Subject: Walking exoskeleton for our rehabilitation laboratory

We treat people whose legs are weak after a stroke or spinal injury. They can still swing a leg a little, but a knee may give way. We need a lower limb rehabilitation exoskeleton, worn from pelvis to foot, with an EEG cap, a muscle stimulator for one thigh and a folding walker for balance. Our computer decodes the wish to step and sends a command by radio. We expect to order 20 sets a year for partner clinics.

Wearers weigh up to 100 kg. A supporting knee must hold 80 N·m and an ankle 100 N·m. The walker's grips must carry 1,000 N. If power fails, or if the wearer or the helper presses a stop, a knee bent up to 55° may sink no more than 20° further, and must still be able to straighten.

The wearer must be able to sit on a chair, so hips and knees should bend at least 95°. Hips should extend at least 20°. Toes should rise at least 10° but never drop.

The worn parts may weigh 7.5 kg and the walker 3.5 kg. Please keep the width over the legs under 510 mm, and the walker under 650 mm for our doors. The walker must fold by hand, and its grip height must adjust by 130 mm.

Our first wearer has his knee axis 510 mm and his ankle axis 90 mm above the floor. Feet are up to 280 × 100 mm. Thigh length must adjust by at least 70 mm; shank and pelvis parts may be made to measure. We need at least 16 EEG channels and stimulation pulses of up to 60 mA.

Use is indoors on level floors, in one-hour sessions on one charge. We aim for €6,000 a set in parts and labour, and can spend €5,000 in all on tooling.

## Design

**What the legs ask for**

The wearer can swing a leg but can't trust it. The hard case is therefore holding: 80 N·m at a knee, without power. Swinging needs freedom more than force. The ankle's 100 N·m equals 785 N, four fifths of the heaviest wearer's weight, pressing 127 mm ahead of its axis; the walker must take the rest.

| Choice | Alternative | Why it loses |
|---|---|---|
| Own muscles swing the leg, with stimulation for one thigh; a lock holds the knee | Geared motor at each knee | It must be sized for 80 N·m, draws current to hold, and still needs a brake for power failure |
| Toothed lock | Friction brake | At 20 mm mean radius, two faces and a friction of 0.3, it needs 80 / (0.02 × 2 × 0.3) = 6.7 kN of clamping |
| Five teeth, 15° apart | One notch at straight | A knee already bent when power fails isn't caught |
| Solenoid works through a reversing lever | Plunger in line with the bolt | A landing would throw the 27 g plunger and the bolt out together |

**A knee that locks when the current stops**

A disc on the thigh bar has teeth that catch at 2°, 17°, 32°, 47° and 62° of flexion. A sprung bolt in the shank's lock body stands before a tooth. The ramped sides let the knee straighten while the bolt clicks past.

The bolt bites 2.2 mm deep, about 20.5 mm from the axis, so it carries 80 / 0.0205 = 3.9 kN. After the 0.3 mm edge radius, the contact is 1.9 × 6.35 mm and the pressure is about 320 MPa. Disc and bolt are 42CrMo4; their contact faces need induction hardening, which the model doesn't call for yet. Two 5 mm dowels, 46 mm apart, pass the torque to the thigh bar at 80 / 0.046 = 1.7 kN each.

With the bolt home, the spring pushes with 3 N, about twenty times the bolt's weight. Through the 6.5:10 lever this is 2 N at the plunger, or about 2.3 N with the plunger's weight. The solenoid is rated at 5 N with a hot coil and a low pack. The bolt moves 3.1 mm, which clears the tooth by 0.9 mm. On landing, the plunger is pressed down, away from the lever, so only the bolt's own mass works against the spring.

For sitting down, the lock boards take a second radio command: the coils then draw both bolts, one after the other, and a stop or a power failure lets them in again.

Without power, a sunk knob frees a knee by hand. Its cam lifts the plunger, but only while the knob is held, as a knob that stayed turned would keep the knee free even after a stop. The cam ends 10° short of centre, and a spring turns it back with 25 N·mm, against 2.8 N × 11.3 mm × 0.4 = 13 N·mm of friction.

**Side bars: strength outside, bends inside**

The outer bars are 20 × 4.76 mm and carry the lock torque. At an M5 hole the section modulus is 4.76 × (20³ − 5.5³) / 120 = 311 mm³, so 80 N·m gives 257 MPa. 6061-T6 yields near 275 MPa and leaves almost nothing; 7075-T6 yields near 500 MPa. These bars stay straight, because 7075 cracks when bent cold.

The inner bars must follow the leg. Their knee hinges turn freely and carry no lock torque. Half of the ankle's torque gives about 160 MPa at an M5 hole of the inner shank bar, so 6061-T6 can be bent for them.

Six holes at 20 mm pitch join the upper and lower thigh bars and give five lengths, from 295 to 375 mm between hip and knee axes. A toothed knuckle under the hip hinge joins it to the thigh. Its teeth would let the leg spread in 10° steps, but even one step makes the legs too wide, so a 3 mm dowel through both halves keeps each knuckle at parallel.

**Ankle and foot**

Two fork hinges per ankle carry a bent stirrup under the foot plate. Noses on its eyes meet the fork floors at 0° and at 15° with the toes up.

At the front screws, the foot plate sees 785 N × 82 mm = 64 N·m. Its net width of 82 mm and thickness of 4.76 mm give about 210 MPa, so it is 7075-T6.

If both hinges share equally, each stop takes 50 N·m at a mean arm of 8 mm, or 6.3 kN. On a nose of 8 × 4.76 mm that is 165 MPa, and the stirrup's 5052-H32 yields near 190 MPa. Uneven sharing would dent it, so the noses need more area or a stronger alloy. The hollow pivot then bends at about 3.1 kN × 3.3 mm / 41 mm³ = 250 MPa. That is a little above the yield of annealed 303 steel, near 240 MPa. The ankle pivots are therefore of 17-4 PH steel, aged to H1025, which yields near 1,000 MPa but is dearer to turn. A ring turned into the head marks them, as the 303 pivots of the other joints are otherwise the same.

**Twenty sets, little tooling**

Injection moulds for the shells, boxes and covers would use up the €5,000 before the first set. Printed nylon needs none, and lets bosses, vents and channels grow out of one shell.

| Pieces | Material | Process and what it asks |
|---|---|---|
| Pelvic shells, boxes, knee covers, buckles | PA12 | Powder printing; walls mostly 2 or 4 mm |
| Hip, lower thigh and outer shank bars; foot plate | 7075-T6 | Laser-cut flat; fits drilled or reamed after |
| Forks, upper thigh bars, lock bodies | 7075-T6 | Milled; inside corners take a cutter radius |
| Inner bars | 6061-T6 | Laser-cut, bent at 45 mm radius |
| Stirrup, pelvic band | 5052-H32 | Laser-cut, bent or rolled |
| Pivot bolts, knee pins | Stainless 303; ankle pivots 17-4 PH | Turned |
| Bushes | Phosphor bronze | Turned and reamed |
| Thigh and calf shells | PP, 4 mm | Cut flat, draped hot over a form |
| Boots, cap, straps | Fabric | Formed over blocks, or cut and sewn |
| Hip and knee pads | Foam | Foamed in simple two-part moulds |
| Walker tubes | 6063-T6 | Sawn or bent |
| Walker fold sleeves, lower crossbar | Mild steel | Sawn or bent, welded, coated |

**The walker around the knees**

The side frames turn in sleeves on the lower crossbar. A telescoping upper crossbar keeps them open until its catch is pressed. With all 1,000 N in the middle of one 264 mm top tube, treated as simply supported, the moment is 66 N·m. The 25 × 1.2 mm tube then sees 130 MPa, against about 215 MPa yield.

At knee height there are 559 mm between the rear tubes and 458 mm over the knee modules. That leaves about 50 mm a side, and 42 mm a side between the side rails below the grips. A walker 60 mm narrower would leave only 12 mm there, and a wearer who strays from the middle could catch a rail and fall. Whether 42 mm is enough must be tried in walking.

**Power, signals and wires**

Solenoids, microswitches, angle encoders, EEG electrodes, amplifier and battery are bought. A 14.8 V, 1.1 Ah pack sits behind the belt. One coil at 0.5 A plus about 0.1 A for the electronics gives 1.1 / 0.6 = 1.8 hours.

A latching button on the stimulator serves the wearer, and a rocker on the battery case serves the helper. Each cuts the stimulator and both coils. The charging socket faces the wearer's back, so it can't be used while the belt is worn.

Leg wires follow the outer bars, with loose loops at the joints. The cap sends its signals by radio, so no cable joins it to the belt.

**Building and dressing**

1. Press in the bushes, screw the solenoid to the lock plate from below, and close the lock over its disc, bolt and spring.
2. Add sensors, knob and lever.
3. Join the bars, rivet on the shells, and fit stirrups and feet.
4. Fit the hip joints to the belt, then lay the wires and close the covers.
5. Dress the wearer with each belt half and its leg, and join the halves behind him with thumb screws.

The knee cover comes off with four screws, once the two wire ties on it are cut. The boots hold to their plates by hook and loop, so they come out for washing.

**Check against the brief**

| Target | Verdict |
|---|---|
| Knee holds 80 N·m | To be tested; 257 MPa in the bar, 320 MPa at the tooth |
| Ankle holds 100 N·m | To be tested; 250 MPa in the pivots, which yield near 1,000 MPa, and 160 MPa in the inner shank bars; the stirrup's noses, at 165 of about 190 MPa, must be strengthened first |
| Grips carry 1,000 N | Top tube met at 130 MPa; joints and leg buttons to be tested |
| Sink of at most 20° from bends up to 55° | 15° between teeth; catching at walking speed to be tested |
| Knee can straighten while locked | Met by the ramped teeth |
| Stops for wearer and helper | Met, except while a hand holds a knee's knob turned |
| Hip and knee bend 95° | Met, 105° |
| Hip extends 20° | Met, 30° |
| Toes rise 10°, never drop | Met, 15° and 0° |
| Worn 7.5 kg, walker 3.5 kg | Estimated 6.2 and 2.5 kg; to be weighed |
| Width 510 mm; walker 650 mm | Legs: met, 458 mm; with even one spread by 10° they would measure 524 mm over the knees and 557 mm from the spread foot to the other knee, so a dowel keeps each knuckle at parallel; walker: met, about 631 mm |
| Walker folds by hand | Met |
| Grip height adjusts 130 mm | Met, 150 mm in 25 mm steps |
| Knee axis 510 mm, ankle axis 90 mm | Met if measured in shoes with soles about 18 mm thick, which I have to ask; if barefoot, the 8 + 4.76 + 2 + 3 = 17.8 mm under the foot call for a stirrup that much taller |
| Foot 280 × 100 mm | Only just met by a bare foot: 286 − 6 = 280 mm and 106 − 6 = 100 mm inside; the boot must grow to take a sock and give the toes room |
| Thigh adjusts 70 mm | Met, 80 mm |
| 16 EEG channels | Met; the amplifier has 21, the cap 22 electrodes with reference and ground |
| Stimulation to 60 mA | To be tested |
| One-hour session | To be tested; 1.8 h estimated |
| 20 sets a year; €6,000 a set, €5,000 tooling | Not costed; printing, laser cutting and shared pivots and forks serve it; prices for a set, and for the pad moulds, forms and blocks, must be added up before release |

I accept this trade-off:

- The solenoid can't draw a loaded bolt, so the wearer must take his weight off the knee first.

Two points stay open:

- Past 62° no tooth catches the knee. The brief asks for 55°, but a wearer who is sitting down can still drop. The laboratory has to say whether a helper always steadies him; if not, the disc needs further teeth.
- On a thigh longer than 375 mm, as most adults have, the hip hinge stays below the wearer's own hip joint, and the cuff slides as the hip bends. That can chafe skin with little feeling. The upper thigh bars must become longer and the hip bars' seats higher, for thigh lengths that I have yet to ask for.

Besides the changes named above, one need is missed, and I don't accept it, as it can make the wearer fall:

- The wire loops at the joints can snag. Each needs a stretch cover, fixed to the bars on both sides of the joint. I have still to work out its cut and its stretch, so that it follows bends of up to 105° without pulling the wires or holding the joint back.

The model that follows doesn't have these covers, the stronger stirrup noses, the hardened lock faces or the roomier boots, and all four hold up its release.

design.py (build123d, millimetres) builds the pieces and their assembly, and ends with product, the parts list, where each made piece names the folder of its shop programs. Part 1 of 4:

FILE: design.py
"""Hybrid lower limb rehabilitation exoskeleton: two leg braces with solenoid knee locks, belt, stimulator, EEG cap and walker.

The wearer faces -y and his left is +x. Leg pieces are placed for the left leg and repeated on the right.
"""
import functools
import math

from build123d import *


sin, cos, tan = (lambda a, f=f: f(math.radians(a)) for f in (math.sin, math.cos, math.tan))
ON_BASE = (Align.CENTER, Align.CENTER, Align.MIN)
HANGING = (Align.CENTER, Align.CENTER, Align.MAX)

# ---- Axes
HIP_Z, KNEE_Z, ANKLE_Z = 805, 510, 90  # shank bars and pelvic band are cut to the wearer's measure, as on any long leg brace
FLEXION, HIP_EXTENSION, TOES_UP = 105, 30, 15  # the ankle stops at a right angle, so a slack foot can't drop

# ---- Side bars and the fork hinge of inner knees and ankles
BAR_W, BAR_T, BAR_CORNER, BAR_BEND = 20, 4.76, 5, 45
M3_CLEAR, M4_CLEAR, M5_CLEAR, RIVET_HOLE = 3.4, 4.5, 5.5, 4.1
FORK_T, FORK_W, FORK_R, FORK_L, FORK_SLOT = 13, 26, 15, 60, 7.2
SEAT_Y, SEAT_W, SEAT_CORNER, FORK_HOLES = 22, 20.5, 4, (32, 50)
SEAT_Z = FORK_T / 2 - BAR_T
SEAT_OFFSET = SEAT_Z + BAR_T / 2  # from the middle of a fork to the middle of the bar in its seat
FORK_FLOOR = FORK_W / 2 * tan(FLEXION - 90) + BAR_W / 2 / cos(FLEXION - 90)  # the bar meets it at full flexion
EYE_R = 12
PIVOT_D, PIVOT_PLAY, PIVOT_HEAD, PIVOT_HEAD_T, PIVOT_SLOT = 8, 0.08, 14, 2, (1.6, 0.9)  # 0.05 of play is left when the bushes are pressed in
BUSH_SEAT, BUSH_TIGHT, BUSH_L, BUSH_FLANGE, BUSH_FLANGE_T = 10, 0.04, 2.3, 16, 1

# ---- Knee lock, in its own plane: X to the rear, Y up, Z outward, origin in the middle of the disc
DISC_R, DISC_T, DISC_ARM, DISC_HOLES, DISC_DOWELS, DISC_DOWEL_D = 22, 6.35, 91, (52, 68), (37, 83), 5
STOP_X, STOP_Y = -21, -17
TEETH, TOOTH_PITCH, OVERTRAVEL, TOOTH_LAND, TOOTH_RAMP, ROOT_R = 5, 15, 2, 2.5, 31, 1.25  # the teeth catch at 2, 17, 32, 47 and 62 degrees of flexion
BODY_HALF, BODY_FLOOR, BODY_GAP, BODY_SHOULDER, BODY_END = 23, 4, 8.6, -60, -92
BODY_SEAT, BODY_SEAT_W, BODY_SEAT_Y, BODY_BAR_HOLES = 2, 20.1, -34, (-66, -84)
BODY_SCREWS = [(-17.5, -33), (17.5, -38), (-17.5, -52)]
BODY_DOWELS = [(-17.5, -24), (17.5, -24)]
BOLT_X, BOLT_W, BOLT_T, BOLT_L, BOLT_TOP, BOLT_LAND, BOLT_PLAY = -8, 8, 8.4, 26, -19.4, 2.8, 0.1
TOOTH_X = BOLT_X + BOLT_W / 2
TOOTH_TIP = Vector(TOOTH_X, -math.sqrt(DISC_R ** 2 - TOOTH_X ** 2))  # the bolt bites 2.2 deep
PIN_D, PIN_SEAT, PIN_L, SWITCH_PIN_Y, LEVER_PIN_Y = 3, 2.98, 16, -26, -33
BOLT_PINS = [(BOLT_X, SWITCH_PIN_Y), (BOLT_X, LEVER_PIN_Y)]
SPRING_D, SPRING_WIRE, SPRING_L, SPRING_FREE, SPRING_COILS = 7, 0.5, 15, 24, 6  # 3 N, twenty times the bolt's weight
SPRING_SEAT = BOLT_TOP - BOLT_L - SPRING_L
PLATE_T = 3.04
PLATE_Z = BODY_GAP / 2 + PLATE_T
SOLENOID_L, SOLENOID_W, SOLENOID_H, SOLENOID_T, SOLENOID_AXIS, SOLENOID_HOLES = 39, 28, 24, 1.6, 13.1, 20
PLUNGER_D, PLUNGER_EYE, PLUNGER_END, PUSH_PIN_END = 10, 31.3, 35.5, 30.5  # from the middle of the frame, switched on
STROKE, FREE_STROKE = 5, 0.3  # the stronger half of the solenoid's stroke
LEVER_ARM, LEVER_TAIL, LEVER_NOSE, LEVER_NECK, LEVER_HUB, LEVER_STEP = 6.5, 10, 3.5, 4.8, 4.5, 5.5
POST_D, POST_BORE, POST_H, END_PLAY = 5, 3.2, 22, 0.2
LEVER_BORE, LEVER_H = POST_D + 0.1, POST_H - 2 * END_PLAY
LEVER_TILT = math.degrees(math.asin((STROKE - FREE_STROKE) / 2 / LEVER_TAIL))
BOLT_TRAVEL = 2 * LEVER_ARM * tan(LEVER_TILT)
LEVER_AT = (BOLT_X + LEVER_ARM, LEVER_PIN_Y - BOLT_TRAVEL / 2)
SOLENOID_AT = (8, LEVER_AT[1] + LEVER_TAIL * sin(LEVER_TILT) - LEVER_NOSE - PUSH_PIN_END)
CAM_HUB, CAM_REACH, CAM_NOSE, CAM_TOP = 4, 6, 2.7, 18.6
KNOB_D, KNOB_FLOOR, KNOB_TOP, KNOB_RIB, KNOB_FOOT, KNOB_ROOT, KNOB_TURN, KNOB_PEG, KNOB_GAP = 24, 20, 25.5, 4, 5, 7, 80, 7.5, 0.5  # the cam ends short of centre
KNOB_SPRING_D, KNOB_SPRING_WIRE, KNOB_SPRING_L = 9.4, 0.6, 3
KNOB_LEG = (KNOB_SPRING_D - KNOB_SPRING_WIRE) / 2  # from the knob's axis to the legs of its spring
KNOB_AT = (SOLENOID_AT[0], SOLENOID_AT[1] - PLUNGER_END - STROKE - CAM_HUB)
POSTS = [LEVER_AT, KNOB_AT]
LEAF_AT, LEAF_L, LEAF_T, LEAF_REACH, LEAF_LIFT, LEAF_TRAVEL = (-5.4, 5.3), 10.8, 0.3, 9.9, 3.5, 9
# The bolt presses the switch only when it is home; the switch is set in the play of its screws to let go 0.5 from there
SWITCH_AT = (BOLT_X - LEAF_REACH - LEAF_AT[0], SWITCH_PIN_Y + (PIN_D + LEAF_T) / 2 / cos(LEAF_LIFT) + LEAF_REACH * tan(LEAF_LIFT) + LEAF_AT[1])
SWITCH_HOLES, SWITCH_T, ENCODER_HOLES = 6.5, 5.8, 28
MAGNET_D, MAGNET_T, PIN_TIGHT = 5, 2, 0.03
MODULE_W, MODULE_L, MODULE_TOP, MODULE_CORNER, COVER_H, COVER_EDGE = 54, 154, 28, 14, 27, 7
MODULE_Y = MODULE_TOP - MODULE_L / 2
COVER_SCREWS, SCREW_FOOT, WIRE_NOTCH_X = [(x, y) for y in (13, -92) for x in (-20.5, 20.5)], 3, -10

# ---- Middle planes of the left leg's bars
HIP_X, UPPER_X, INNER_X, FOOT_X = 187, 194, 44, 136
THIGH_X = UPPER_X - BAR_T
LOCK_X = THIGH_X + (BAR_T + DISC_T) / 2
SHANK_X = LOCK_X - BODY_GAP / 2 - BODY_FLOOR + BODY_SEAT - BAR_T / 2
STIRRUP_HALF = SHANK_X + SEAT_OFFSET - FOOT_X  # the ankle forks lie outside their bars, and leave 91 between the pivot heads

# ---- Hip joint, in its own plane: X to the rear, Y up, Z outward, origin in the middle of the hip bar's eye
HIP_R, HIP_BLEND = math.hypot(FORK_W / 2, FORK_FLOOR), 6.5
HIP_STOP_R, HIP_STOP_D, HORN_W = 25, 8.5, 8  # a screw head on the bar meets the fork's horn at full extension
HORN_ANGLE = HIP_EXTENSION + math.degrees(math.asin((HIP_STOP_D + HORN_W) / 2 / HIP_STOP_R))
KNUCKLE_DROP, KNUCKLE_OUT, KNUCKLE_R, KNUCKLE_ROOM, KNUCKLE_TAPER, M6_CLEAR = 33, 11, 10, 14.2, 26, 6.6
KNUCKLE = Plane((0, -KNUCKLE_DROP, KNUCKLE_OUT), (0, 0, 1), (-1, 0, 0))  # where its halves meet: X outward, Y up, Z to the front
SERRATIONS, SERRATION_CREST, SERRATION_SPAN = 36, 0.3, (2, KNUCKLE_R + 0.8)  # face teeth, 10 degrees apart
KNUCKLE_PIN = (0, -6.6)  # a dowel here keeps the leg parallel, as one tooth of spread would make the legs too wide
SERRATION_SLOPE = tan(90 / SERRATIONS)
LENGTH_PITCH, SLEEVE_HOLE = 20, 8.3
HIP_BAR_TOP, HIP_SCREWS = 983, (972, 932)
HIP_BAR_HOLES = [HIP_SCREWS[0] - k * LENGTH_PITCH for k in range(6)]  # cut shorter at the fitting, the bar brings the hinge up to 60 nearer the belt
HIP_PAD_D, HIP_PAD_T, PAD_RIM = 76, 11, 4

# ---- Thigh. Bent and rolled pieces are given by the steps of their middle line: a length, or (radius, angle to the left)
SHELL_T, LINER_T, WEB_T, STRAP_W = 4, 6, 1.5, 35
THIGH_LEAN, THIGH_KINK, CUFF_Z, CUFF_H, CUFF_BACK, CUFF_R, CUFF_WING = 7, 580, 665, 138, 82, 68, 40
THIGH_HOLES = [55 - k * LENGTH_PITCH for k in range(6)]  # of the upper bar, from the cuff's middle: they set the thigh from 295 to 375, and clear the rivets' heads
LENGTH_BOLTS, THIGH_RIVETS = THIGH_HOLES[:2], (THIGH_HOLES[5], *THIGH_HOLES[2:4])
STRAP_LEVELS, STRAP_FRONTS = (36, -48), (-72, -62)
CUFF_OUT = THIGH_X - BAR_T / 2
CUFF_IN = INNER_X - SEAT_OFFSET + BAR_T / 2 / cos(THIGH_LEAN) - (CUFF_Z - THIGH_KINK) * tan(THIGH_LEAN)
CUFF_HALF = (CUFF_OUT - CUFF_IN) / (1 + 1 / cos(THIGH_LEAN))
CUFF_AT = Pos(CUFF_OUT - CUFF_HALF, 0, CUFF_Z) * Rot(0, -THIGH_LEAN / 2, 0)
CUFF_Y = CUFF_BACK - SHELL_T / 2
CUFF_SIDE = CUFF_R * math.pi / 2 + CUFF_Y - CUFF_R  # along the shell to the middle of the bar
CUFF_EDGE = CUFF_Y - CUFF_R - CUFF_WING
TAB_RIVET, TAB_RIVETS, TAB_L, LOOP_WIRE, LOOP_W, LOOP_BEND, LOOP_TURN = 8, (-9, 9), 19, 3, 14, 4.5, 40
THIGH_SHELL = dict(steps=[(CUFF_R, -90), CUFF_WING], t=SHELL_T, z=(-CUFF_H / 2, CUFF_H / 2), half=CUFF_HALF - SHELL_T / 2 - CUFF_R, lean=THIGH_LEAN / 2, corner=7,
                   holes=[(CUFF_SIDE, z, RIVET_HOLE) for z in THIGH_RIVETS] + [(CUFF_SIDE - CUFF_EDGE - TAB_RIVET, z + v, RIVET_HOLE) for z in STRAP_LEVELS for v in TAB_RIVETS]
                   + [(CUFF_SIDE, z, SLEEVE_HOLE) for z in LENGTH_BOLTS] + [(s, z, 8) for s in (20, 60) for z in (-40, 0, 40)])  # vents
THIGH_LINER = dict(THIGH_SHELL, steps=[(CUFF_R - (SHELL_T + LINER_T) / 2, -90), CUFF_WING - TAB_L], t=LINER_T, holes=[])
LOOP_TAB = dict(steps=[TAB_L, ((SHELL_T + WEB_T) / 2, 180), TAB_L], t=WEB_T, z=(-STRAP_W / 2, STRAP_W / 2), corner=3)
TAB_HOLE = TAB_L - LOOP_WIRE - TAB_RIVET
LOOP_TAB["holes"] = [(s, v, RIVET_HOLE) for v in TAB_RIVETS for s in (TAB_HOLE, 2 * TAB_L + math.pi * (SHELL_T + WEB_T) / 2 - TAB_HOLE)]
LOOP_Y = CUFF_EDGE - LOOP_WIRE - (SHELL_T - LOOP_WIRE) / 2
KNEE_PAD_D, KNEE_PAD_T, KNEE_PAD_DROP, PAD_TONGUE = 80, 17, 152, (26, 108)  # it hangs so far under the cuff's middle, on a tongue of this width and reach


def loop_path(strap_width, width=LOOP_W, bend=LOOP_BEND):
    high = strap_width / 2 + bend
    return [(0, 0.3), (0, high), (width, high), (width, -high), (0, -high), (0, -0.3)]


def thigh_strap(level, front, radius, angle):
    """Sizes of a strap that runs over the thigh from loop to loop, with its ends turned back: one is sewn, one closes by hook and loop."""
    turn = (LOOP_WIRE + WEB_T) / 2
    x = CUFF_HALF - SHELL_T / 2 - LOOP_W * sin(LOOP_TURN) - turn * sin(angle)
    y = LOOP_Y - LOOP_W * cos(LOOP_TURN) + turn * cos(angle)
    run = (y - front - radius * (1 - cos(angle))) / sin(angle)
    return dict(steps=[(radius, angle), run, (turn, -187), 22], t=WEB_T, z=(level - STRAP_W / 2, level + STRAP_W / 2),
                half=x - radius * sin(angle) - run * cos(angle), lean=THIGH_LEAN / 2, corner=6)


UPPER_STRAP, LOWER_STRAP = (thigh_strap(level, front, 62, angle) for level, front, angle in zip(STRAP_LEVELS, STRAP_FRONTS, (40, 28)))
KINK = BAR_BEND * tan(THIGH_LEAN / 2)
INNER_THIGH_BAR = dict(steps=[THIGH_KINK - KNEE_Z - SEAT_Y - KINK, (BAR_BEND, THIGH_LEAN), 146], t=BAR_T, z=(-BAR_W / 2, BAR_W / 2), corner=BAR_CORNER)
INNER_THIGH_MID = THIGH_KINK - KNEE_Z - SEAT_Y + (CUFF_Z - (CUFF_HALF + BAR_T / 2) * sin(THIGH_LEAN) - THIGH_KINK) / cos(THIGH_LEAN)
INNER_THIGH_BAR["holes"] = [(y - SEAT_Y, 0, M5_CLEAR) for y in FORK_HOLES] + [(INNER_THIGH_MID + z, 0, RIVET_HOLE) for z in THIGH_RIVETS]

# ---- Shank and foot
CALF_LEAN, CALF_KINK = 8, 156
CALF_Z, CALF_H, CALF_BACK, CALF_R, CALF_WING, CALF_RIVETS = 260, 190, 72, 44, 46, (-52, 46, 80)
ANKLE_BAR_X = FOOT_X - STIRRUP_HALF + SEAT_OFFSET
CALF_OUT = SHANK_X - BAR_T / 2
CALF_IN = ANKLE_BAR_X + BAR_T / 2 / cos(CALF_LEAN) - (CALF_Z - CALF_KINK) * tan(CALF_LEAN)
CALF_HALF = (CALF_OUT - CALF_IN) / (1 + 1 / cos(CALF_LEAN))
CALF_AT = Pos(CALF_OUT - CALF_HALF, 0, CALF_Z) * Rot(0, -CALF_LEAN / 2, 0)
CALF_Y = CALF_BACK - SHELL_T / 2
WRAP_W, WRAP_R, WRAP_ROOM, WRAP_LEVELS = 44, 48, 3.5, (6, -51, -108)
CALF_SHELL = dict(steps=[(CALF_R, -90), CALF_WING], t=SHELL_T, z=(-CALF_H / 2, CALF_H / 2), half=CALF_HALF - SHELL_T / 2 - CALF_R, lean=CALF_LEAN / 2, corner=15,
                  holes=[(CALF_R * math.pi / 2 + CALF_Y - CALF_R, z, RIVET_HOLE) for z in CALF_RIVETS], middle_holes=[(0, z, RIVET_HOLE) for z in WRAP_LEVELS[:2]])
CALF_RUN, SET_BACK = (ANKLE_BAR_X - INNER_X) / sin(CALF_LEAN), BAR_BEND * tan(CALF_LEAN / 2)
INNER_SHANK_BAR = dict(t=BAR_T, z=(-BAR_W / 2, BAR_W / 2), corner=BAR_CORNER, steps=[  # from the ankle fork up to the knee
    CALF_KINK - ANKLE_Z - SEAT_Y - SET_BACK, (BAR_BEND, CALF_LEAN), CALF_RUN - 2 * SET_BACK, (BAR_BEND, -CALF_LEAN), KNEE_Z - CALF_KINK - CALF_RUN * cos(CALF_LEAN) - SET_BACK])
INNER_SHANK_MID = CALF_KINK - ANKLE_Z - SEAT_Y + (CALF_Z - (CALF_HALF + BAR_T / 2) * sin(CALF_LEAN) - CALF_KINK) / cos(CALF_LEAN)
INNER_SHANK_BAR["holes"] = [(y - SEAT_Y, 0, M5_CLEAR) for y in FORK_HOLES] + [(INNER_SHANK_MID + z, 0, RIVET_HOLE) for z in CALF_RIVETS]
SOLE_T, TREAD_T, FOOT_PLATE_T, BOOT_SOLE_T, INSOLE_T = 8, 3, 4.76, 2, 3
STIRRUP_FRONT, STIRRUP_BACK, STIRRUP_ROOM, STIRRUP_BEND = -56, 24, 3, 6
FOOT_SCREWS, M5_SINK = [(x, y) for y in (STIRRUP_FRONT + 11, STIRRUP_BACK - 11) for x in (-35, 35)], 12.4
FOOT_OUTLINE, FOOT_CORNERS = [(36, 76), (50, 10), (58, -130), (44, -222)], (32, 150, 150, 46)
INSOLE_OUTLINE, INSOLE_CORNERS = [(16, 64), (41, 0), (52, -140), (27, -210)], (20, 150, 150, 34)
HEEL_SENSOR_Y, HEEL_SENSOR_D, HEEL_SENSOR_T, HEEL_TAIL = 36, 26, 0.5, (48, 8)
STIRRUP_R = STIRRUP_BEND + BAR_T / 2
STIRRUP_FLAT, STIRRUP_Y, STIRRUP_Z = STIRRUP_HALF - STIRRUP_R, (STIRRUP_FRONT + STIRRUP_BACK) / 2, SOLE_T - BAR_T / 2
STIRRUP = dict(steps=[STIRRUP_FLAT, (STIRRUP_R, 90), ANKLE_Z - STIRRUP_Z - STIRRUP_R], t=BAR_T, z=(-STIRRUP_BACK, -STIRRUP_FRONT), half=0, taper=70)
STIRRUP_SCREWS = [Pos(x, -BAR_T / 2, -y) * Rot(90, 0, 0) for x, y in FOOT_SCREWS]
FOOT_Z = SOLE_T + FOOT_PLATE_T
BOOT_Z, BOOT_T, BOOT_FRONT = FOOT_Z + BOOT_SOLE_T, 3, -50
BOOT_TOP = [(-58, 338), (-32, 368), (80, 381)]  # y and z of the top edge, which dips at the shin
INSTEP_R, INSTEP_W, INSTEP_TIP, INSTEP_SLANT = 34, 23, 4, 52  # both boots wrap the same way, and leave this slit
INSTEP, INSTEP_REACH = Plane(Pos(9, -70, 103) * Rot(90, 0, 0) * Rot(0, 0, -INSTEP_SLANT)), 50
# Rows of the boot: z, outer and inner half width, y front and back, fullness, y of the widest line. It takes a foot of 280 x 100
BOOT = [(0, 53, 53, -216, 70, 2.5, -116), (28, 53, 53, -215, 70, 2.5, -116), (45, 50, 50, -194, 67, 2.4, -96), (60, 46, 46, -156, 62, 2.3, -62), (85, 43, 43, -104, 55, 2.3, -22),
        (110, 42, 42, -64, 51, 2.3, -5), (140, 41, 41, BOOT_FRONT, 51, 2.3, 0), (200, 41.5, 47, BOOT_FRONT, 56, 2.3, 0), (280, 42, 58, BOOT_FRONT, 64, 2.2, 2),
        (338, 42.5, 65, BOOT_FRONT, 66, 2.1, 3), (356, 43, 60, BOOT_FRONT, 64, 2, 3), (372, 44, 46, BOOT_FRONT + 1, 59, 2, 3), (396, 45, 45, BOOT_FRONT + 1, 59, 2, 3)]
FOOT_STRAP = dict(steps=[(70, 35), (32, 55), 21], t=WEB_T, z=(-STRAP_W / 2, STRAP_W / 2), half=0, corner=15)
FOOT_STRAP_AT = Pos(FOOT_X, -134, 71) * Rot(-65, 0, 0)


def boot_wrap(level):
    """Sizes and place of a wide strap that runs from the back of the calf shell round bars and boot to a loop on the shin, where both ends turn back."""
    at = (CALF_AT * Pos(0, CALF_BACK + WEB_T / 2, level)).position
    room = 2 * SEAT_OFFSET + 1 if at.Z - WRAP_W / 2 < ANKLE_Z + FORK_L else WRAP_ROOM  # the lowest goes round the ankle forks
    half = SHANK_X - at.X + (BAR_T + WEB_T) / 2 + room - WRAP_R
    front = half - LOOP_W / 2
    steps = [(WRAP_R, -90), CALF_BACK - BOOT_FRONT + WEB_T - 2 * WRAP_R, (WRAP_R, -90), front, ((LOOP_WIRE + WEB_T) / 2, 180), front, (WRAP_R - 1, 60)]
    return dict(steps=steps, t=WEB_T, z=(-WRAP_W / 2, WRAP_W / 2), half=half, middle_holes=[(0, 0, RIVET_HOLE)] * (level in WRAP_LEVELS[:2])), Pos(at)


WRAPS, WRAP_AT = zip(*map(boot_wrap, WRAP_LEVELS))

# ---- Belt
BELT_X, BELT_Y, BELT_R, BELT_GAP = 167, 124, 110, 44
BELT_TOP, BELT_HEM, BELT_TAB = 1101, 986, 888
BELT_ROWS = [(880, 10, 2), (978, 10, 2), (998, 0, 0), (1088, 0, 0), (1096, 2, 2), (1104, 7, 6)]  # z, flare in x, flare in y
BELT_CENTRE = (BELT_X - BELT_R, BELT_Y - BELT_R)
VENT_ANGLES, VENT_LEVELS, VENT = (29, 41, 54), (1075, 1045, 1015), (25, 5)
RIM_HOLES, RIM_HOLE_Z, RIM_HOLE_D = (34, 47), 1090, 5
BAND_Z, BAND_H, BAND_T, BAND_WRAP, BAND_PAD, BAND_SCREWS = 1045, 50, 3.04, 62, 4, (20, 54)
INSERT_D, INSERT_L = 6, 6
BAND_R, BAND_Y = (v + BAND_PAD + BAND_T / 2 for v in (BELT_R, BELT_Y))
CASE_SCREWS = [(0, -16), (30, -16), (15, 16)]
JACK_AT, JACK_ROOM = (15, -14), 13  # the charging socket faces the wearer's back, so it can't be used while the belt is worn
PELVIC_BAND = dict(steps=[(BAND_R, -BAND_WRAP)], t=BAND_T, z=(-BAND_H / 2, BAND_H / 2), half=BELT_CENTRE[0],
                   holes=[(BAND_R * math.radians(a), 0, M5_CLEAR) for a in BAND_SCREWS], middle_holes=[(-JACK_AT[0], JACK_AT[1], JACK_ROOM)])
BELT_LINER_T = 8
BELT_LINER_R = BELT_R - SHELL_T - BELT_LINER_T / 2
BELT_LINER = dict(steps=[(BELT_LINER_R, -90), 2 * BELT_CENTRE[1], (BELT_LINER_R, -90), BELT_CENTRE[0] - 0.5], t=BELT_LINER_T, z=(966, 1116), half=BELT_CENTRE[0], corner=30,
                  middle_holes=[(-JACK_AT[0], BAND_Z + JACK_AT[1], JACK_ROOM)])
BELT_STRAP_W, BELT_STRAP_T, BELT_STRAP_Z, BELT_RIVET_X, BUCKLE_ANGLE = 25, 2, (1070, 1014), -54, 8
BELT_STRAP_R = BELT_R + BELT_STRAP_T / 2
BELT_STRAP = dict(steps=[2 * BELT_CENTRE[0] + 8, (BELT_STRAP_R, 62)], t=BELT_STRAP_T, z=(-BELT_STRAP_W / 2, BELT_STRAP_W / 2), holes=[(BELT_CENTRE[0] + 8 + BELT_RIVET_X, 0, RIVET_HOLE)])
HOOK_T, HOOK_FROM, TIE_BRIDGE = 1, 18, (24, 1042)
HOOK_TAPE = dict(steps=[(BELT_R - HOOK_T / 2, 44)], t=HOOK_T, z=BELT_STRAP["z"])
HIP_SEAT_X, HIP_SEAT_IN, HIP_SEAT_LIP, HIP_SEAT_SPAN, HIP_MOUNT_Z = HIP_X - BAR_T / 2, 171, 1.5, (896, 998), sum(HIP_SCREWS) / 2
# Cam buckle, on the shell's outside: X toward the strap's free end, Z outward
BUCKLE_L, BUCKLE_W, BUCKLE_H, BUCKLE_GAP, BUCKLE_SEAT, BUCKLE_BRIDGE = 30, 38, 11, BELT_STRAP_W + 1, 1.2, 6
BUCKLE_PIVOT, BUCKLE_SCREWS = (-5, 6.5), [(4, k * (BUCKLE_W + BUCKLE_GAP) / 4) for k in (1, -1)]
FLAP_L, FLAP_T, FLAP_TOP, FLAP_HUB, FLAP_PLAY, FLAP_OPEN, FLAP_RIBS = 24, 2.5, 3.5, 3.2, 0.3, 90, (6, 12, 18)
FLAP_REACH, FLAP_NOSE, FLAP_PAST = 3.7, 1.5, 8  # the nose bites 0.6 into the strap, 8 degrees past centre, and the strap's pull keeps it there

# ---- Boxes and boards: length, width, corner radius
WALL, BOARD_T, POST = 2, 1.6, 7.5
STIM, STIM_AT, STIM_BOARD_Z, STIM_FRONT_H = (56, 102, 6), (18, 1068), 7, 13.4
STIM_SCREWS = [(x, y) for y in (44, -44) for x in (-21, 21)]
STIM_BOARD = (50, 96, 4)
PAD_SOCKET_X, FEED_SOCKET_X, LAMP_X = 4, -6, 13
STOP_AT, STOP_D, STOP_PROUD, STOP_TRAVEL = (-12.5, 32), 15, 3, 2.5
PUSH_W, PUSH_H, PUSH_STEM, PUSH_TOP, PUSH_PINS, PUSH_HOLE = 8.5, 8.2, 3.3, 12.5, (2.5, 5), 0.9
BUZZER_AT, SOUND_PITCH, SOUND_HOLE = (5, -9), 3.5, 1.5
CLIP_W, CLIP_T, CLIP_GAP, CLIP_BARB = 24, 2.2, 1.5, 1.2  # the gap pinches the 2 mm strap
HIP_BOX, HIP_BOX_X, HIP_BOX_Z, HIP_BOARD_Z, HIP_LID_H = (66, 37, 3), 170, 1036, 8, 11.4
HIP_BOARD, HIP_BOX_SCREWS, HIP_BOX_FEET = (60, 31, 1), [(-17, 0), (17, 0)], [(-6, 0), (6, 0)]
COIL_SOCKET_Y, SENSOR_SOCKET_Y = 9, -5
CASE, CASE_H, CASE_LID_H, PACK, PACK_X = (120, 68, 6), 26, 6, (35, 52, 25), -32
CASE_LID_SCREWS = [(x, y) for y in (28, -28) for x in (-54, 54)]
POWER_BOARD, POWER_BOARD_AT, POWER_BOARD_Z = (58, 30, 1), (20, 16), 8
POWER_SCREWS, POWER_SOCKETS, ROCKER_AT = [(-4.5, 6), (44.5, 6)], (0, 40, 14), (-13, 15)  # sockets of the left leg, the right leg and the stimulator
PACK_SOCKET_X, STOP_SOCKET_X = 6, 31

# ---- Cap, on an egg-shaped head: half width, half depth, height of the crown, depth of the chin, fullness
HEAD, HEAD_N, JAW_N, CHIN_JUT = (76, 97, 96, 125), 2.3, 2, 36
HEAD_TILT, HEAD_CENTRE = 12, Pos(0, -8, 1744)
HEAD_AT = HEAD_CENTRE * Rot(-HEAD_TILT, 0, 0)
CAP_T, CAP_SEAM, CAP_TILT, CAP_HEM = 2, 28, 20, -35
# Seen from the side, from the head's centre: y where a cheek flap leaves the hem at the temple and at the nape, and y, z and radius of its corners
CHEEK_SPAN, CHEEK_FLAP, TEMPLE_R = (-47, 48), [(-51, -71, 5), (-39, -83, 8), (8, -62, 60)], 45
CUP_W, CUP_REAR, CUP_TOP, CUP_CORNER = 78, -52, -90, 22
JAW_AT, JAW_TURN = (-49, 153.5), 50  # a chin strap's middle (latitude, longitude), and its heading there
JAW_R, JAW_ARC, CHEEK_R, CHEEK_ARC = 114, 15, 158, 13  # its arcs below and above the middle
CHIN_W, CHIN_T, CHEEK_WIRE, CHEEK_LOOP = 15, 1, 2, (9, 3)  # the right strap ends sooner, round a wire loop
CHIN_FOLD = (CHEEK_WIRE + CHIN_T) / 2
CHIN_STRAP = dict(steps=[(JAW_R, -JAW_ARC), (CHEEK_R, -CHEEK_ARC)], t=CHIN_T, z=(-CHIN_W / 2, CHIN_W / 2), corner=3)
CLOSING_STRAP = dict(CHIN_STRAP, steps=[(JAW_R, -JAW_ARC), 6, (CHIN_FOLD, 187), 20])
CHEEK_TAB = dict(CHIN_STRAP, steps=[19, (CHIN_FOLD, 187), 15])
ELECTRODE_HOLE = 6
ELECTRODES = [(x, y) for y, xs in ((-38, (0, 18, 44)), (0, (0,)), (-6, (18, 44, 64)), (28, (0, 18, 44)), (56, (0, 18, 44))) for x in sorted({*xs, *(-v for v in xs)})]
AMPLIFIER = (68, 38, 16)
PAD_X, PAD_Z, PAD_T, SNAP_X, SNAP_L, STUD_D = 94, (832, 764), 1.5, 128, 26, 3.9

# ---- Walker. A side frame lies in its own plane: X to the rear, Y up, origin under the front leg
WALKER_X, WALKER_Y, WALKER_W, WALKER_D, GRIP_Z = 26, -440, 540, 386, 870
WALKER_STEP, WALKER_AWAY = 110, 900
FRONT_RAKE, REAR_RAKE, SPLAY, FOLD = 7, 1, 4, 90  # 559 clear between the rear legs and 542 under the grips, for 458 over the knee modules
TUBE, THIN_TUBE, WIDE_TUBE, TUBE_WALL, TUBE_BEND = 25, 22, 28, 1.2, 55
FRAME_END, BUTTON_H, LEG_SPAN, LEG_PITCH, LEG_HOLES = 145, 218, (10, 262), 25, range(-5, 2)
SLEEVE_SPAN, STOP_H, CROSSBAR_H, CROSSBAR_BOW, LUG_H, LUG_PIVOT = (530, 700), 565, 618, 55, 816, (48, 12)
COLLAR_D, COLLAR_L, COLLAR_LIP, GRIP = 34, 18, 5, (34, 130, 226)
GROOVE_AT, GROOVE_W, GROOVE_DEPTH = 10, 2, 0.35  # takes the bead of a collar
RAIL_H, RAIL_RAKE, RAIL_DROP, PLUG_L, PLUG_DEPTH = 424, (FRONT_RAKE + REAR_RAKE) / 2, (FRONT_RAKE - REAR_RAKE) / 2, 20, 14
FRONT_LEG = Plane((0, 0, 0), (cos(FRONT_RAKE), -sin(FRONT_RAKE), 0), (sin(FRONT_RAKE), cos(FRONT_RAKE), 0)).location
REAR_LEG = Plane((WALKER_D, 0, 0), (cos(REAR_RAKE), sin(REAR_RAKE), 0), (-sin(REAR_RAKE), cos(REAR_RAKE), 0)).location
FRAME_PATH = [(FRAME_END * sin(FRONT_RAKE), FRAME_END * cos(FRONT_RAKE)), (GRIP_Z * tan(FRONT_RAKE), GRIP_Z),
              (WALKER_D - GRIP_Z * tan(REAR_RAKE), GRIP_Z), (WALKER_D - FRAME_END * sin(REAR_RAKE), FRAME_END * cos(REAR_RAKE))]
RAIL_L = (WALKER_D * cos(REAR_RAKE) - RAIL_H * sin(FRONT_RAKE + REAR_RAKE)) / cos(RAIL_RAKE)
RAIL_AT = Plane((FRONT_LEG * Pos(0, 0, RAIL_H)).position, (sin(RAIL_DROP), cos(RAIL_DROP), 0), (cos(RAIL_DROP), -sin(RAIL_DROP), 0)).location * Pos(0, 0, RAIL_L / 2)
SPACER_D, SPACER_WALL, SPACER_L = 8, 0.8, PLUG_DEPTH + TUBE / 2 + 0.4
STOP_PIN_D, STOP_SLOT = 10, 10.6
STOP_CHORD = (WIDE_TUBE / 2 - TUBE_WALL) * cos(FOLD / 2 + math.degrees(math.asin(STOP_PIN_D / (WIDE_TUBE - 2 * TUBE_WALL))))
COPE = 5  # the crossbar's ends stop this far short of the sleeves' axes, along and across
CROSSBAR_PATH = [(k * x, y) for k in (-1, 1) for x, y in [(WALKER_W / 2 - CROSSBAR_BOW, -CROSSBAR_BOW), (WALKER_W / 2 - COPE, -COPE)][::k]]
BRACE_X = WALKER_W / 2 + LUG_PIVOT[0] * sin(SPLAY) - LUG_PIVOT[1] * cos(SPLAY)
BRACE_Y = LUG_PIVOT[0] * cos(SPLAY) + LUG_PIVOT[1] * sin(SPLAY)
LUG_REACH, LUG_ANGLE, LUG_ROOT, LUG_TIP, WASHER_T = math.hypot(*LUG_PIVOT), math.degrees(math.atan2(*LUG_PIVOT[::-1])), 14.5, 9, 1.6
BRACE_H, BRACE_BOW, BRACE_ANGLE, BRACE_TAIL = LUG_H + BAR_T + WASHER_T + TUBE / 2, 30, 40, 14
BRACE_ENDS = (-8, -70)  # of the outer and the inner half, past the middle
CATCH_SPAN, CATCH_GAP, CATCH_X, CATCH_R, CATCH_PRESS = (-26, 26), (6, 16), 11, 14.6, 9
TONGUE_ROOT, TONGUE_W, TONGUE_T, TONGUE_Y, PIP_D, BUTTON_TOP = -11, 12, 2, 18.5, 4.5, 14.2
BRACE_PATHS = [[(end, -BRACE_BOW), (BRACE_X - BRACE_BOW / tan(BRACE_ANGLE), -BRACE_BOW), (BRACE_X + BRACE_TAIL * cos(BRACE_ANGLE), BRACE_TAIL * sin(BRACE_ANGLE))] for end in BRACE_ENDS]
WALKER_AT = Pos(WALKER_X, WALKER_Y, 2) * Rot(-FRONT_RAKE, 0, 0)  # Z along the front legs

TORSO = [(z, -half, half, front, back, n, (front + back) / 2) for z, half, front, back, n in (
    (850, 10, -55, 10, 2), (862, 30, -80, 50, 2), (890, 75, -90, 88, 2), (930, 135, -92, 106, 2.3), (970, 152, -100, 110, 2.4), (1040, 152, -108, 106, 2.4),
    (1115, 144, -106, 96, 2.4), (1190, 131, -100, 88, 2.4), (1255, 130, -100, 92, 2.4), (1360, 141, -104, 108, 2.5), (1440, 156, -104, 114, 2.5),
    (1510, 174, -84, 104, 2.4), (1550, 164, -58, 84, 2.2), (1578, 98, -46, 72, 2), (1602, 60, -48, 63, 2), (1632, 56, -52, 54, 2), (1664, 54, -54, 47, 2), (1720, 54, -58, 46, 2))]
MUSCLES = [(72, 1420, 62, 52, 16), (36, 1305, 32, 26, 6), (34, 1245, 30, 26, 6), (32, 1180, 30, 30, 5)]  # x, z, half width, half height, rise
THIGH = [(508, 82, 164, -41, 41, 2, 0), (548, 73, 167, -52, 47, 2, 0), (630, 60, 168, -61, 58, 2, 0), (700, 42, 171, -69, 67, 2, 0), (760, 28, 171, -77, 74, 2, 0),
         (850, 21, 169, -82, 82, 2.2, 0), (918, 21, 166, -78, 78, 2.2, 0), (952, 24, 158, -70, 70, 2, 0), (976, 35, 141, -53, 53, 2, 0), (992, 62, 114, -26, 26, 2, 0)]
SHANK = [(90, 110, 162, -27, 27, 2, 0), (140, 108, 164, -42, 36, 2, 0), (200, 106, 166, -44, 41, 2, 0), (280, 100, 172, -45, 49, 2, 0), (350, 98, 174, -45, 52, 2, 2),
         (405, 94, 179, -45, 56, 2, 4), (465, 87, 174, -44, 49, 2, 2), (498, 80, 168, -44, 44, 2, 0)]
HIP_DRUM, CROTCH_HALF, KNEE_BALL, ANKLE_BALL = 102, 20, (123, 46), 30
RIGHT_ARM = [(z, x0, x1, front, back, 2.2, (front + back) / 2) for z, x0, x1, front, back in (
    (936, -236, -220, -98, -36), (965, -241, -211, -100, -28), (1000, -243, -206, -86, -28), (1030, -246, -203, -74, -26), (1165, -259, -186, -52, 22), (1228, -263, -187, -34, 40),
    (1316, -253, -174, -34, 56), (1426, -239, -150, -38, 64), (1500, -225, -135, -38, 66), (1535, -205, -135, -24, 52), (1552, -178, -142, -6, 34))]
LEFT_ARM = [(z, x0, x1, front, back, 2.2, (front + back) / 2) for z, x0, x1, front, back in (
    (1262, 222, 252, -42, -10), (1278, 204, 270, -60, 10), (1310, 194, 275, -60, 24), (1365, 176, 264, -54, 44), (1440, 148, 240, -44, 60), (1500, 135, 225, -38, 66),
    (1535, 135, 205, -24, 52), (1552, 142, 178, -6, 34))]
ELBOW = Plane((236, -24, 1306), (1, -0.07, 0), (-0.07, -1, 0)).location
FOREARM = [(s, -wide, wide, -high, high, n, 0) for s, wide, high, n in (
    (0, 30, 30, 2), (60, 36, 38, 2), (150, 28, 32, 2), (215, 20, 27, 2), (255, 28, 42, 2.6), (290, 29, 43, 2.8), (306, 16, 32, 2.6))]
FINGERS = [*(((-229, y, 955), (-218, y - 10, 892), 7) for y in (-90, -74, -58, -42)), ((-222, -76, 1000), (-212, -118, 945), 9),
           *(((248, -326, z), (186, -336, z), 9.5) for z in (1276, 1296, 1316, 1336)), ((208, -280, 1325), (195, -298, 1378), 11)]


# ======== Shapes that several pieces share
def middle_line(steps):
    """The line that starts at the origin along +X and takes these steps."""
    at, way = Vector(), Vector(1, 0)
    with BuildLine() as line:
        for step in steps:
            edge = JernArc(at, way, *step) if isinstance(step, tuple) else Line(at, at + way * step)
            at, way = edge @ 1, edge % 1
    return line.line


def station(steps, s=math.inf):
    """The plane of a strip s along its middle line, or at its end: X across the strip (the strip's Z), Y onward, Z to the left."""
    at = Location()
    for step in steps:
        if isinstance(step, tuple):
            r = math.copysign(step[0], step[1])
            run = min(s, r * math.radians(step[1]))
            at *= Pos(0, r) * Rot(0, 0, math.degrees(run / r)) * Pos(0, -r)
        else:
            run = min(s, step)
            at *= Pos(run, 0)
        s -= run
    return Plane(at * Plane.ZX.location)


def flanks(z, taper):
    """What a strip loses on both edges where it narrows to an eye."""
    with BuildSketch() as wedges:
        for v in z:
            Polygon(*[(math.copysign(EYE_R, v), 0), (v, -taper), (v, 0)][::1 if v > 0 else -1], align=None)
    return wedges.sketch


def strip(steps, t, z, corner=0, holes=(), tip=None, taper=0, square_start=False):
    """Sheet of thickness t along the steps, from z[0] to z[1]; holes are (along, z, diameter); tip is an outline at its far end."""
    with BuildPart() as part:
        with BuildSketch(Plane.XY.offset(z[0])):
            trace(middle_line(steps).edges(), t)
        extrude(amount=z[1] - z[0], dir=(0, 0, 1))
        if corner:
            ends = [station(steps, 0)] * (not square_start) + [station(steps)] * (not tip)
            fillet([part.edges().sort_by(lambda e: (e.center() - end.from_local_coords((v, 0, 0))).length)[0] for end in ends for v in z], corner)
        if taper:
            with BuildSketch(station(steps)):
                add(flanks(z, taper))
            extrude(amount=t, both=True, mode=Mode.SUBTRACT)
        if tip:
            with BuildSketch(station(steps)):
                add(tip)
            extrude(amount=t / 2, both=True)
            with Locations(station(steps)):
                Cylinder(BUSH_SEAT / 2, t, mode=Mode.SUBTRACT)
        for s, v, d in holes:
            with Locations(station(steps, s).location * Pos(v, 0)):
                Cylinder(d / 2, t + 1, mode=Mode.SUBTRACT)
    return part.part


def cuff(steps, t, z, half, lean=0, middle_holes=(), **features):
    """Two mirrored strips that lean apart, on both sides of a flat middle with holes (x, z, diameter)."""
    wing = Rot(0, lean, 0) * Pos(half, 0) * strip(steps, t, z, square_start=True, **features)
    with BuildPart() as part:
        add([wing, wing.mirror(Plane.YZ)])
        if half:
            edge = [(half * cos(lean) + v * sin(lean), v * cos(lean) - half * sin(lean)) for v in z]
            with BuildSketch(Plane.XZ):
                Polygon(*edge, *((-x, v) for x, v in edge[::-1]), align=None)
                for x, v, d in middle_holes:
                    with Locations((x, v)):
                        Circle(d / 2, mode=Mode.SUBTRACT)
            extrude(amount=t / 2, both=True)
    return part.part


def eye(*stops):
    """The eye of a bar that hangs along -Y. Each stop is (side, angle): a nose that meets the fork's floor after that turn."""
    with BuildSketch() as outline:
        Circle(EYE_R)
        for side, angle in stops:
            nose = [(0, 0), (side * EYE_R, 0), (side * EYE_R, FORK_FLOOR), (side * 4, FORK_FLOOR), (0, EYE_R - 1)]
            Polygon(*nose[::side], align=None, rotation=-side * angle)
    return outline.sketch


def lobe(root, reach, tip):
    """Two circles of these radii, reach apart along X, and what lies between them."""
    lean = math.degrees(math.asin((root - tip) / reach))
    side = [(reach + tip * sin(lean), tip * cos(lean)), (root * sin(lean), root * cos(lean))]
    with BuildSketch() as outline:
        Polygon(*side, *((x, -y) for x, y in side[::-1]), align=None)
        Circle(root)
        with Locations((reach, 0)):
            Circle(tip)
    return outline.sketch


def turned(profile):
    """A piece revolved about Z from (radius, z) corners."""
    with BuildPart() as part:
        with BuildSketch(Plane.XZ):
            Polygon(*profile, align=None)
        revolve(axis=Axis.Z)
    return part.part


def ring(outer, inner, z0, z1):
    return turned([(inner / 2, z0), (outer / 2, z0), (outer / 2, z1), (inner / 2, z1)])


def bent_tube(points, d, radius=TUBE_BEND, wall=TUBE_WALL):
    with BuildPart() as part:
        with BuildLine():
            path = FilletPolyline(*points, radius=radius)
        with BuildSketch(Plane(path @ 0, x_dir=(0, 0, 1), z_dir=path % 0)):
            Circle(d / 2)
            if wall:
                Circle(d / 2 - wall, mode=Mode.SUBTRACT)
        sweep()
    return part.part


def even(rows, count):
    """Rows at even steps, on curves that pass through the given ones and never overshoot them."""
    steps = [math.hypot(b[0] - a[0], max(abs(v - u) for u, v in zip(a[1:5], b[1:5]))) for a, b in zip(rows, rows[1:])]
    rates = [[(v - u) / h for u, v in zip(a, b)] for a, b, h in zip(rows, rows[1:], steps)]
    slopes = [rates[0], *([2 * p * q / (p + q) if p * q > 0 else 0 for p, q in zip(a, b)] for a, b in zip(rates, rates[1:])), rates[-1]]
    for i in range(count):
        s, k = i * sum(steps) / (count - 1), 0
        while k < len(steps) - 1 and s > steps[k]:
            s, k = s - steps[k], k + 1
        t, h = s / steps[k], steps[k]
        yield [(1 + 2 * t) * (1 - t) ** 2 * a + t * (1 - t) ** 2 * h * p + t * t * (3 - 2 * t) * b + t * t * (t - 1) * h * q
               for a, b, p, q in zip(rows[k], rows[k + 1], slopes[k], slopes[k + 1])]


def smooth(sections):
    """A loft through closed splines."""
    return Solid.make_loft([Wire([Edge.make_spline(points, periodic=True, parameters=list(range(len(points) + 1)))]) for points in sections])


def skin(rows, grow=0, bumps=(), count=24, around=28):
    """A smooth solid along Z through the rows (z, x from and to, y front and back, fullness, y of the widest line), grown along its normals; bumps rise on both sides of its front."""
    grid = []
    for z, x0, x1, front, back, n, mid in even(rows, count):
        grid.append([])
        for k in range(around):
            c, s = -cos(360 * k / around), -sin(360 * k / around)
            r = (abs(c) ** n + abs(s) ** n) ** (-1 / n)
            x, y = (x0 + x1) / 2 + (x1 - x0) / 2 * r * c, mid + r * s * (back - mid if s > 0 else mid - front)
            rise = sum(h * math.exp(-(((abs(x) - u) / a) ** 2 + ((z - v) / b) ** 2) ** 2) for u, v, a, b, h in bumps)
            grid[-1].append(Vector(x, y + rise * min(s, 0), z))
    sections = []
    for i, row in enumerate(grid):
        ups = [b - a for a, b in zip(grid[i - 1], grid[i + 1])] if 0 < i < count - 1 else [Vector(0, 0, 1)] * around
        sections.append([p + (row[(k + 1) % around] - row[k - 1]).cross(ups[k]).normalized() * grow for k, p in enumerate(row)])
    return smooth(sections)


def tray(size, height, posts, edge=0, lip=False):
    """An open box on z = 0. Posts are (x, y, top, kind): a "pilot" takes a 2.2 tapping screw, a "well" lets one through from outside."""
    length, width, corner = size
    with BuildPart() as part:
        with BuildSketch():
            RectangleRounded(length, width, corner)
        extrude(amount=height)
        if edge:
            fillet(part.edges().group_by(Axis.Z)[0], edge)
        with BuildSketch(Plane.XY.offset(WALL)):
            RectangleRounded(length - 2 * WALL, width - 2 * WALL, corner - WALL)
        extrude(amount=height, mode=Mode.SUBTRACT)
        for x, y, top, kind in posts:
            with Locations((x, y, top)):
                Cylinder(POST / 2 + 0.5 * (abs(x) > length / 2 - POST), top - WALL, align=HANGING)
                Hole(0.85 if kind == "pilot" else 1.3, depth=min(top - 1, 9) if kind == "pilot" else top)
            if kind == "well":
                with Locations((x, y, 0)):
                    Cylinder(2.5, top - WALL, align=ON_BASE, mode=Mode.SUBTRACT)
    return part.part


def bare_board(size, holes, pins=()):
    with BuildPart() as part:
        with BuildSketch():
            RectangleRounded(*size)
            with Locations(*holes):
                Circle(1.35, mode=Mode.SUBTRACT)
            for pin in pins:
                with Locations(pin):
                    Circle(PUSH_HOLE / 2, mode=Mode.SUBTRACT)
        extrude(amount=BOARD_T)
    return part.part


def mirrored(piece, plane=Plane.XY):
    with BuildPart() as part:
        add(piece)
        mirror(about=plane, mode=Mode.REPLACE)
    return part.part


# ======== Fork hinges and side bars
def fork_outline():
    with BuildSketch() as outline:
        Circle(FORK_R)
        Rectangle(FORK_W, FORK_L, align=(Align.CENTER, Align.MIN))
        fillet(outline.vertices().filter_by_position(Axis.Y, 1, FORK_R), 8)
        fillet(outline.vertices().group_by(Axis.Y)[-1], 1.5)
    return outline.sketch


def make_fork():
    with BuildPart() as fork:
        extrude(fork_outline(), FORK_T / 2, both=True)
        with Locations((0, FORK_FLOOR)):
            Box(3 * FORK_R, 3 * FORK_R, FORK_SLOT, align=(Align.CENTER, Align.MAX, Align.CENTER), mode=Mode.SUBTRACT)
        with BuildSketch(Plane.XY.offset(SEAT_Z)), Locations((0, SEAT_Y)):  # seat for a 20 mm orthotic side bar
            RectangleRounded(SEAT_W, FORK_L, SEAT_CORNER, align=(Align.CENTER, Align.MIN))
        extrude(amount=BAR_T, mode=Mode.SUBTRACT)
        Hole(PIVOT_D / 2)
        with Locations(*((0, y) for y in FORK_HOLES)):
            Hole(2.5)
    return fork.part


BUSH_PROFILE = [(BUSH_SEAT / 2 - 0.3, BUSH_L), ((BUSH_SEAT + BUSH_TIGHT) / 2, BUSH_L - 0.4), ((BUSH_SEAT + BUSH_TIGHT) / 2, 0), (BUSH_FLANGE / 2, 0), (BUSH_FLANGE / 2, -BUSH_FLANGE_T)]
JOURNAL = (PIVOT_D - PIVOT_PLAY) / 2
PIVOT_PROFILE = [(JOURNAL - 0.4, FORK_T), (JOURNAL, FORK_T - 0.4), (JOURNAL, 0), (PIVOT_HEAD / 2, 0), (PIVOT_HEAD / 2, -PIVOT_HEAD_T)]


def make_bush():
    return turned([(PIVOT_D / 2, BUSH_L), *BUSH_PROFILE, (PIVOT_D / 2, -BUSH_FLANGE_T)])


def make_pivot_bolt():
    """A sleeve bolt, tapped M5 right through; a screwdriver holds it by its slot."""
    with BuildPart() as bolt:
        add(turned([(2.5, FORK_T), *PIVOT_PROFILE, (2.5, -PIVOT_HEAD_T)]))
        with Locations((0, 0, -PIVOT_HEAD_T)):
            Box(PIVOT_HEAD + 1, *PIVOT_SLOT, align=ON_BASE, mode=Mode.SUBTRACT)
    return bolt.part


def make_ankle_pivot():
    """A pivot bolt of stronger steel; the ring in its head tells it from the others."""
    with BuildPart() as pivot:
        add(make_pivot_bolt())
        add(ring(11, 9.4, -PIVOT_HEAD_T - 1, 0.4 - PIVOT_HEAD_T), mode=Mode.SUBTRACT)
    return pivot.part


def make_hip_bar():
    with BuildPart() as bar:
        with BuildSketch() as outline:
            Rectangle(BAR_W, HIP_BAR_TOP - HIP_Z, align=(Align.CENTER, Align.MIN))
            fillet(outline.vertices().group_by(Axis.Y)[-1], BAR_CORNER)
            add(eye())
        extrude(amount=BAR_T / 2, both=True)
        Hole(BUSH_SEAT / 2)
        with Locations((0, HIP_STOP_R), *((0, z - HIP_Z) for z in HIP_BAR_HOLES)):
            Hole(M5_CLEAR / 2)
    return bar.part


def serration_places(turn=0):
    return [Rot(0, 0, 360 * (k + turn) / SERRATIONS) for k in range(SERRATIONS)]


def serration(turn=0):
    """The 90 degree grooves of face teeth that look along +Z; roots and crests run toward the origin."""
    start, end = (Vector(r, 0, -r * SERRATION_SLOPE) for r in SERRATION_SPAN)
    with BuildPart() as groove:
        with BuildSketch(Plane(start, (0, 1, 0), end - start)):
            Polygon((0, 0), (1, 1), (-1, 1), align=None)
        extrude(amount=(end - start).length)
    return [at * groove.part for at in serration_places(turn)]

def hip_fork_outline():
    with BuildSketch() as outline:
        Rectangle(BAR_W, KNUCKLE_DROP + KNUCKLE_R + 0.5, align=(Align.CENTER, Align.MAX))
        Circle(HIP_R)
        SlotCenterPoint((HIP_STOP_R / 2 * sin(HORN_ANGLE), HIP_STOP_R / 2 * cos(HORN_ANGLE)), (0, 0), HORN_W)
        fillet([v for v in outline.vertices() if abs(math.hypot(v.X, v.Y) - HIP_R) < 1e-4 and abs(v.Y) > 1], HIP_BLEND)
    return outline.sketch


def knuckle_rim():
    """In the knuckle's plane: the line from the fork's outer cheek round the knuckle to its inner cheek."""
    outer, inner = (k * FORK_T / 2 - KNUCKLE_OUT for k in (1, -1))
    blend = Vector(outer + HIP_BLEND, math.sqrt((KNUCKLE_R + HIP_BLEND) ** 2 - (outer + HIP_BLEND) ** 2))
    foot = Vector(inner, KNUCKLE_DROP - HIP_R - 3)
    leave = foot.normalized().rotate(Axis.Z, math.degrees(math.acos(KNUCKLE_R / foot.length))) * KNUCKLE_R
    with BuildLine() as rim:
        RadiusArc((outer, blend.Y), blend.normalized() * KNUCKLE_R, -HIP_BLEND)
        ThreePointArc(blend.normalized() * KNUCKLE_R, (0, -KNUCKLE_R), leave)
        Line(leave, foot)
    return rim.edges(), Vector(outer, blend.Y), foot


@functools.cache
def make_left_hip_fork():
    """Round cheeks for the hip bar's eye, and under them the rear half of the knuckle."""
    rim, start, foot = knuckle_rim()
    with BuildPart() as fork:
        with BuildSketch(KNUCKLE):
            with BuildLine():
                add(rim)
                Polyline(foot, (foot.X, 2 * KNUCKLE_DROP), (start.X, 2 * KNUCKLE_DROP), start)
            make_face()
        extrude(amount=2 * HIP_R, both=True)
        extrude(hip_fork_outline(), KNUCKLE_DROP, both=True, mode=Mode.INTERSECT)
        with Locations((0, -FORK_FLOOR)):
            Box(4 * HIP_R, 3 * HIP_R, FORK_SLOT, align=(Align.CENTER, Align.MIN, Align.CENTER), mode=Mode.SUBTRACT)
        Hole(PIVOT_D / 2)
        with Locations(KNUCKLE.offset(SERRATION_CREST)):
            Cylinder(KNUCKLE_ROOM, BAR_W, align=ON_BASE, mode=Mode.SUBTRACT)
            Hole(3)
        with Locations(KNUCKLE.location * Pos(*KNUCKLE_PIN)):
            Hole(PIN_D / 2)
        add([KNUCKLE * groove for groove in serration()], mode=Mode.SUBTRACT)
    return fork.part


def make_right_hip_fork():
    return mirrored(make_left_hip_fork(), Plane.YZ)


UPPER_BAR_X = UPPER_X - HIP_X - KNUCKLE_OUT
UPPER_BAR_HOLES = [Pos(UPPER_BAR_X + BAR_T / 2, CUFF_Z + z - HIP_Z + KNUCKLE_DROP) * Rot(0, 90, 0) for z in THIGH_HOLES]


def upper_bar_outline():
    with BuildSketch() as outline:
        with Locations((UPPER_BAR_X, -KNUCKLE_TAPER)):
            Rectangle(BAR_T, BAR_W / 2 - UPPER_BAR_HOLES[-1].position.Y - KNUCKLE_TAPER, align=(Align.CENTER, Align.MAX))
        feet = [Vector(UPPER_BAR_X + k * BAR_T / 2, -KNUCKLE_TAPER) for k in (-1, 1)]
        touch = [foot.normalized().rotate(Axis.Z, k * math.degrees(math.acos(KNUCKLE_R / foot.length))) * KNUCKLE_R for k, foot in zip((-1, 1), feet)]
        with BuildLine():
            Polyline(touch[0], *feet, touch[1])
            ThreePointArc(touch[1], (0, KNUCKLE_R), touch[0])
        make_face()
        fillet(outline.vertices().group_by(Axis.Y)[1], 20)
        fillet(outline.vertices().group_by(Axis.Y)[0], 1.5)
    return outline.sketch


@functools.cache
def make_left_upper_thigh_bar():
    """The front half of the knuckle, in its plane, with a tail that is bolted along the lower bar."""
    with BuildPart() as bar:
        extrude(upper_bar_outline(), BAR_W / 2, both=True)
        with Locations((0, 0, -SERRATION_CREST)):
            Cylinder(KNUCKLE_ROOM, BAR_W, align=HANGING, mode=Mode.SUBTRACT)
        Hole(M6_CLEAR / 2)
        with Locations(KNUCKLE_PIN):
            Hole(PIN_D / 2 + 0.1)
        add([Rot(180, 0, 0) * groove for groove in serration(0.5)], mode=Mode.SUBTRACT)
        with Locations(*UPPER_BAR_HOLES):
            Hole(SLEEVE_HOLE / 2)
    return bar.part


def make_right_upper_thigh_bar():
    return mirrored(make_left_upper_thigh_bar())


def straight_bar(low, high, screws, rivets, dowels=(), sleeves=()):
    with BuildPart() as bar:
        with BuildSketch(), Locations((0, (low + high) / 2)):
            RectangleRounded(BAR_W, high - low, BAR_CORNER)
        extrude(amount=BAR_T / 2, both=True)
        for levels, d in ((screws, M5_CLEAR), (rivets, RIVET_HOLE), (dowels, DISC_DOWEL_D), (sleeves, SLEEVE_HOLE)):
            for y in levels:
                with Locations((0, y)):
                    Hole(d / 2)
    return bar.part


def make_lower_thigh_bar():
    rivets, sleeves = ([CUFF_Z - KNEE_Z + z for z in levels] for levels in (THIGH_RIVETS, LENGTH_BOLTS))
    return straight_bar(DISC_DOWELS[0] - 9, sleeves[0] + 14, DISC_HOLES, rivets, DISC_DOWELS, sleeves)


def make_outer_shank_bar():
    ankle = ANKLE_Z - KNEE_Z
    return straight_bar(ankle + SEAT_Y, BODY_SEAT_Y, [*BODY_BAR_HOLES, *(ankle + y for y in FORK_HOLES)], [CALF_Z - KNEE_Z + z for z in CALF_RIVETS])


def make_inner_thigh_bar():
    return strip(**INNER_THIGH_BAR)


def knee_eye(side):
    return eye((side, OVERTRAVEL))  # its nose only backs up the extension stop of the lock


def ankle_eye():
    return eye((1, TOES_UP), (-1, 0))


def make_left_inner_shank_bar():
    return strip(**INNER_SHANK_BAR, tip=knee_eye(1))


def make_right_inner_shank_bar():
    return mirrored(make_left_inner_shank_bar())


def make_stirrup():
    with BuildPart() as stirrup:
        add(cuff(**STIRRUP, tip=ankle_eye()))
        with Locations(*STIRRUP_SCREWS):
            CounterSinkHole(M5_CLEAR / 2, M5_SINK / 2, BAR_T, counter_sink_angle=90)
    return stirrup.part


# ======== Knee lock
# The sprung bolt stands before a tooth of the disc: the knee can straighten but not bend. The solenoid pushes the lever's tail up, and the lever draws the bolt down.
# A landing throws the plunger away from the lever. Bolt, teeth and pins are assembled with lithium grease
def tooth_gaps():
    """What the ratchet takes out of the disc's rim; the gap before the first tooth runs out along the extension stop."""
    land = TOOTH_TIP.rotate(Axis.Z, TOOTH_LAND - TOOTH_PITCH)
    root = Vector(TOOTH_X, land.Y + (TOOTH_X - land.X) * tan(TOOTH_RAMP))
    first = lambda y: (TOOTH_X / cos(OVERTRAVEL) - y * tan(OVERTRAVEL), y)
    with BuildSketch() as gap:
        Polygon(root, root - Vector(cos(TOOTH_RAMP), sin(TOOTH_RAMP)) * 6, root - Vector(0, 6), align=None)
        fillet(gap.vertices().sort_by(Axis.Y)[-1], ROOT_R)
    with BuildSketch() as gaps:
        Polygon(first(STOP_Y), (-DISC_R, STOP_Y), (-DISC_R, -DISC_R - 1), first(-DISC_R - 1), align=None)
        fillet(gaps.vertices().group_by(Axis.Y)[-1].sort_by(Axis.X)[-1], ROOT_R)
        with PolarLocations(0, TEETH - 1, OVERTRAVEL + TOOTH_PITCH, (TEETH - 1) * TOOTH_PITCH):
            add(gap.sketch)
    return gaps.sketch


def disc_outline():
    with BuildSketch() as outline:
        Rectangle(BAR_W, DISC_ARM, align=(Align.CENTER, Align.MIN))
        fillet(outline.vertices().group_by(Axis.Y)[-1], BAR_CORNER)
        Circle(DISC_R)
        Rectangle(-STOP_X, -STOP_Y, align=Align.MAX)  # extension stop
        fillet([v for v in outline.vertices() if abs(math.hypot(v.X, v.Y) - DISC_R) < 1e-4 and v.Y > STOP_Y + 1 and v.X < BAR_W], 1.7)
        add(tooth_gaps(), mode=Mode.SUBTRACT)
    return outline.sketch


def make_lock_disc():
    with BuildPart() as disc:
        extrude(disc_outline(), DISC_T / 2, both=True)
        Hole(PIVOT_D / 2)
        with Locations(*((0, y) for y in DISC_HOLES)):
            Hole(2.5)
        with Locations(*((0, y) for y in DISC_DOWELS)):
            Hole(DISC_DOWEL_D / 2)
    return disc.part


KNEE_PIN_LAND = (PIVOT_D + PIN_TIGHT) / 2
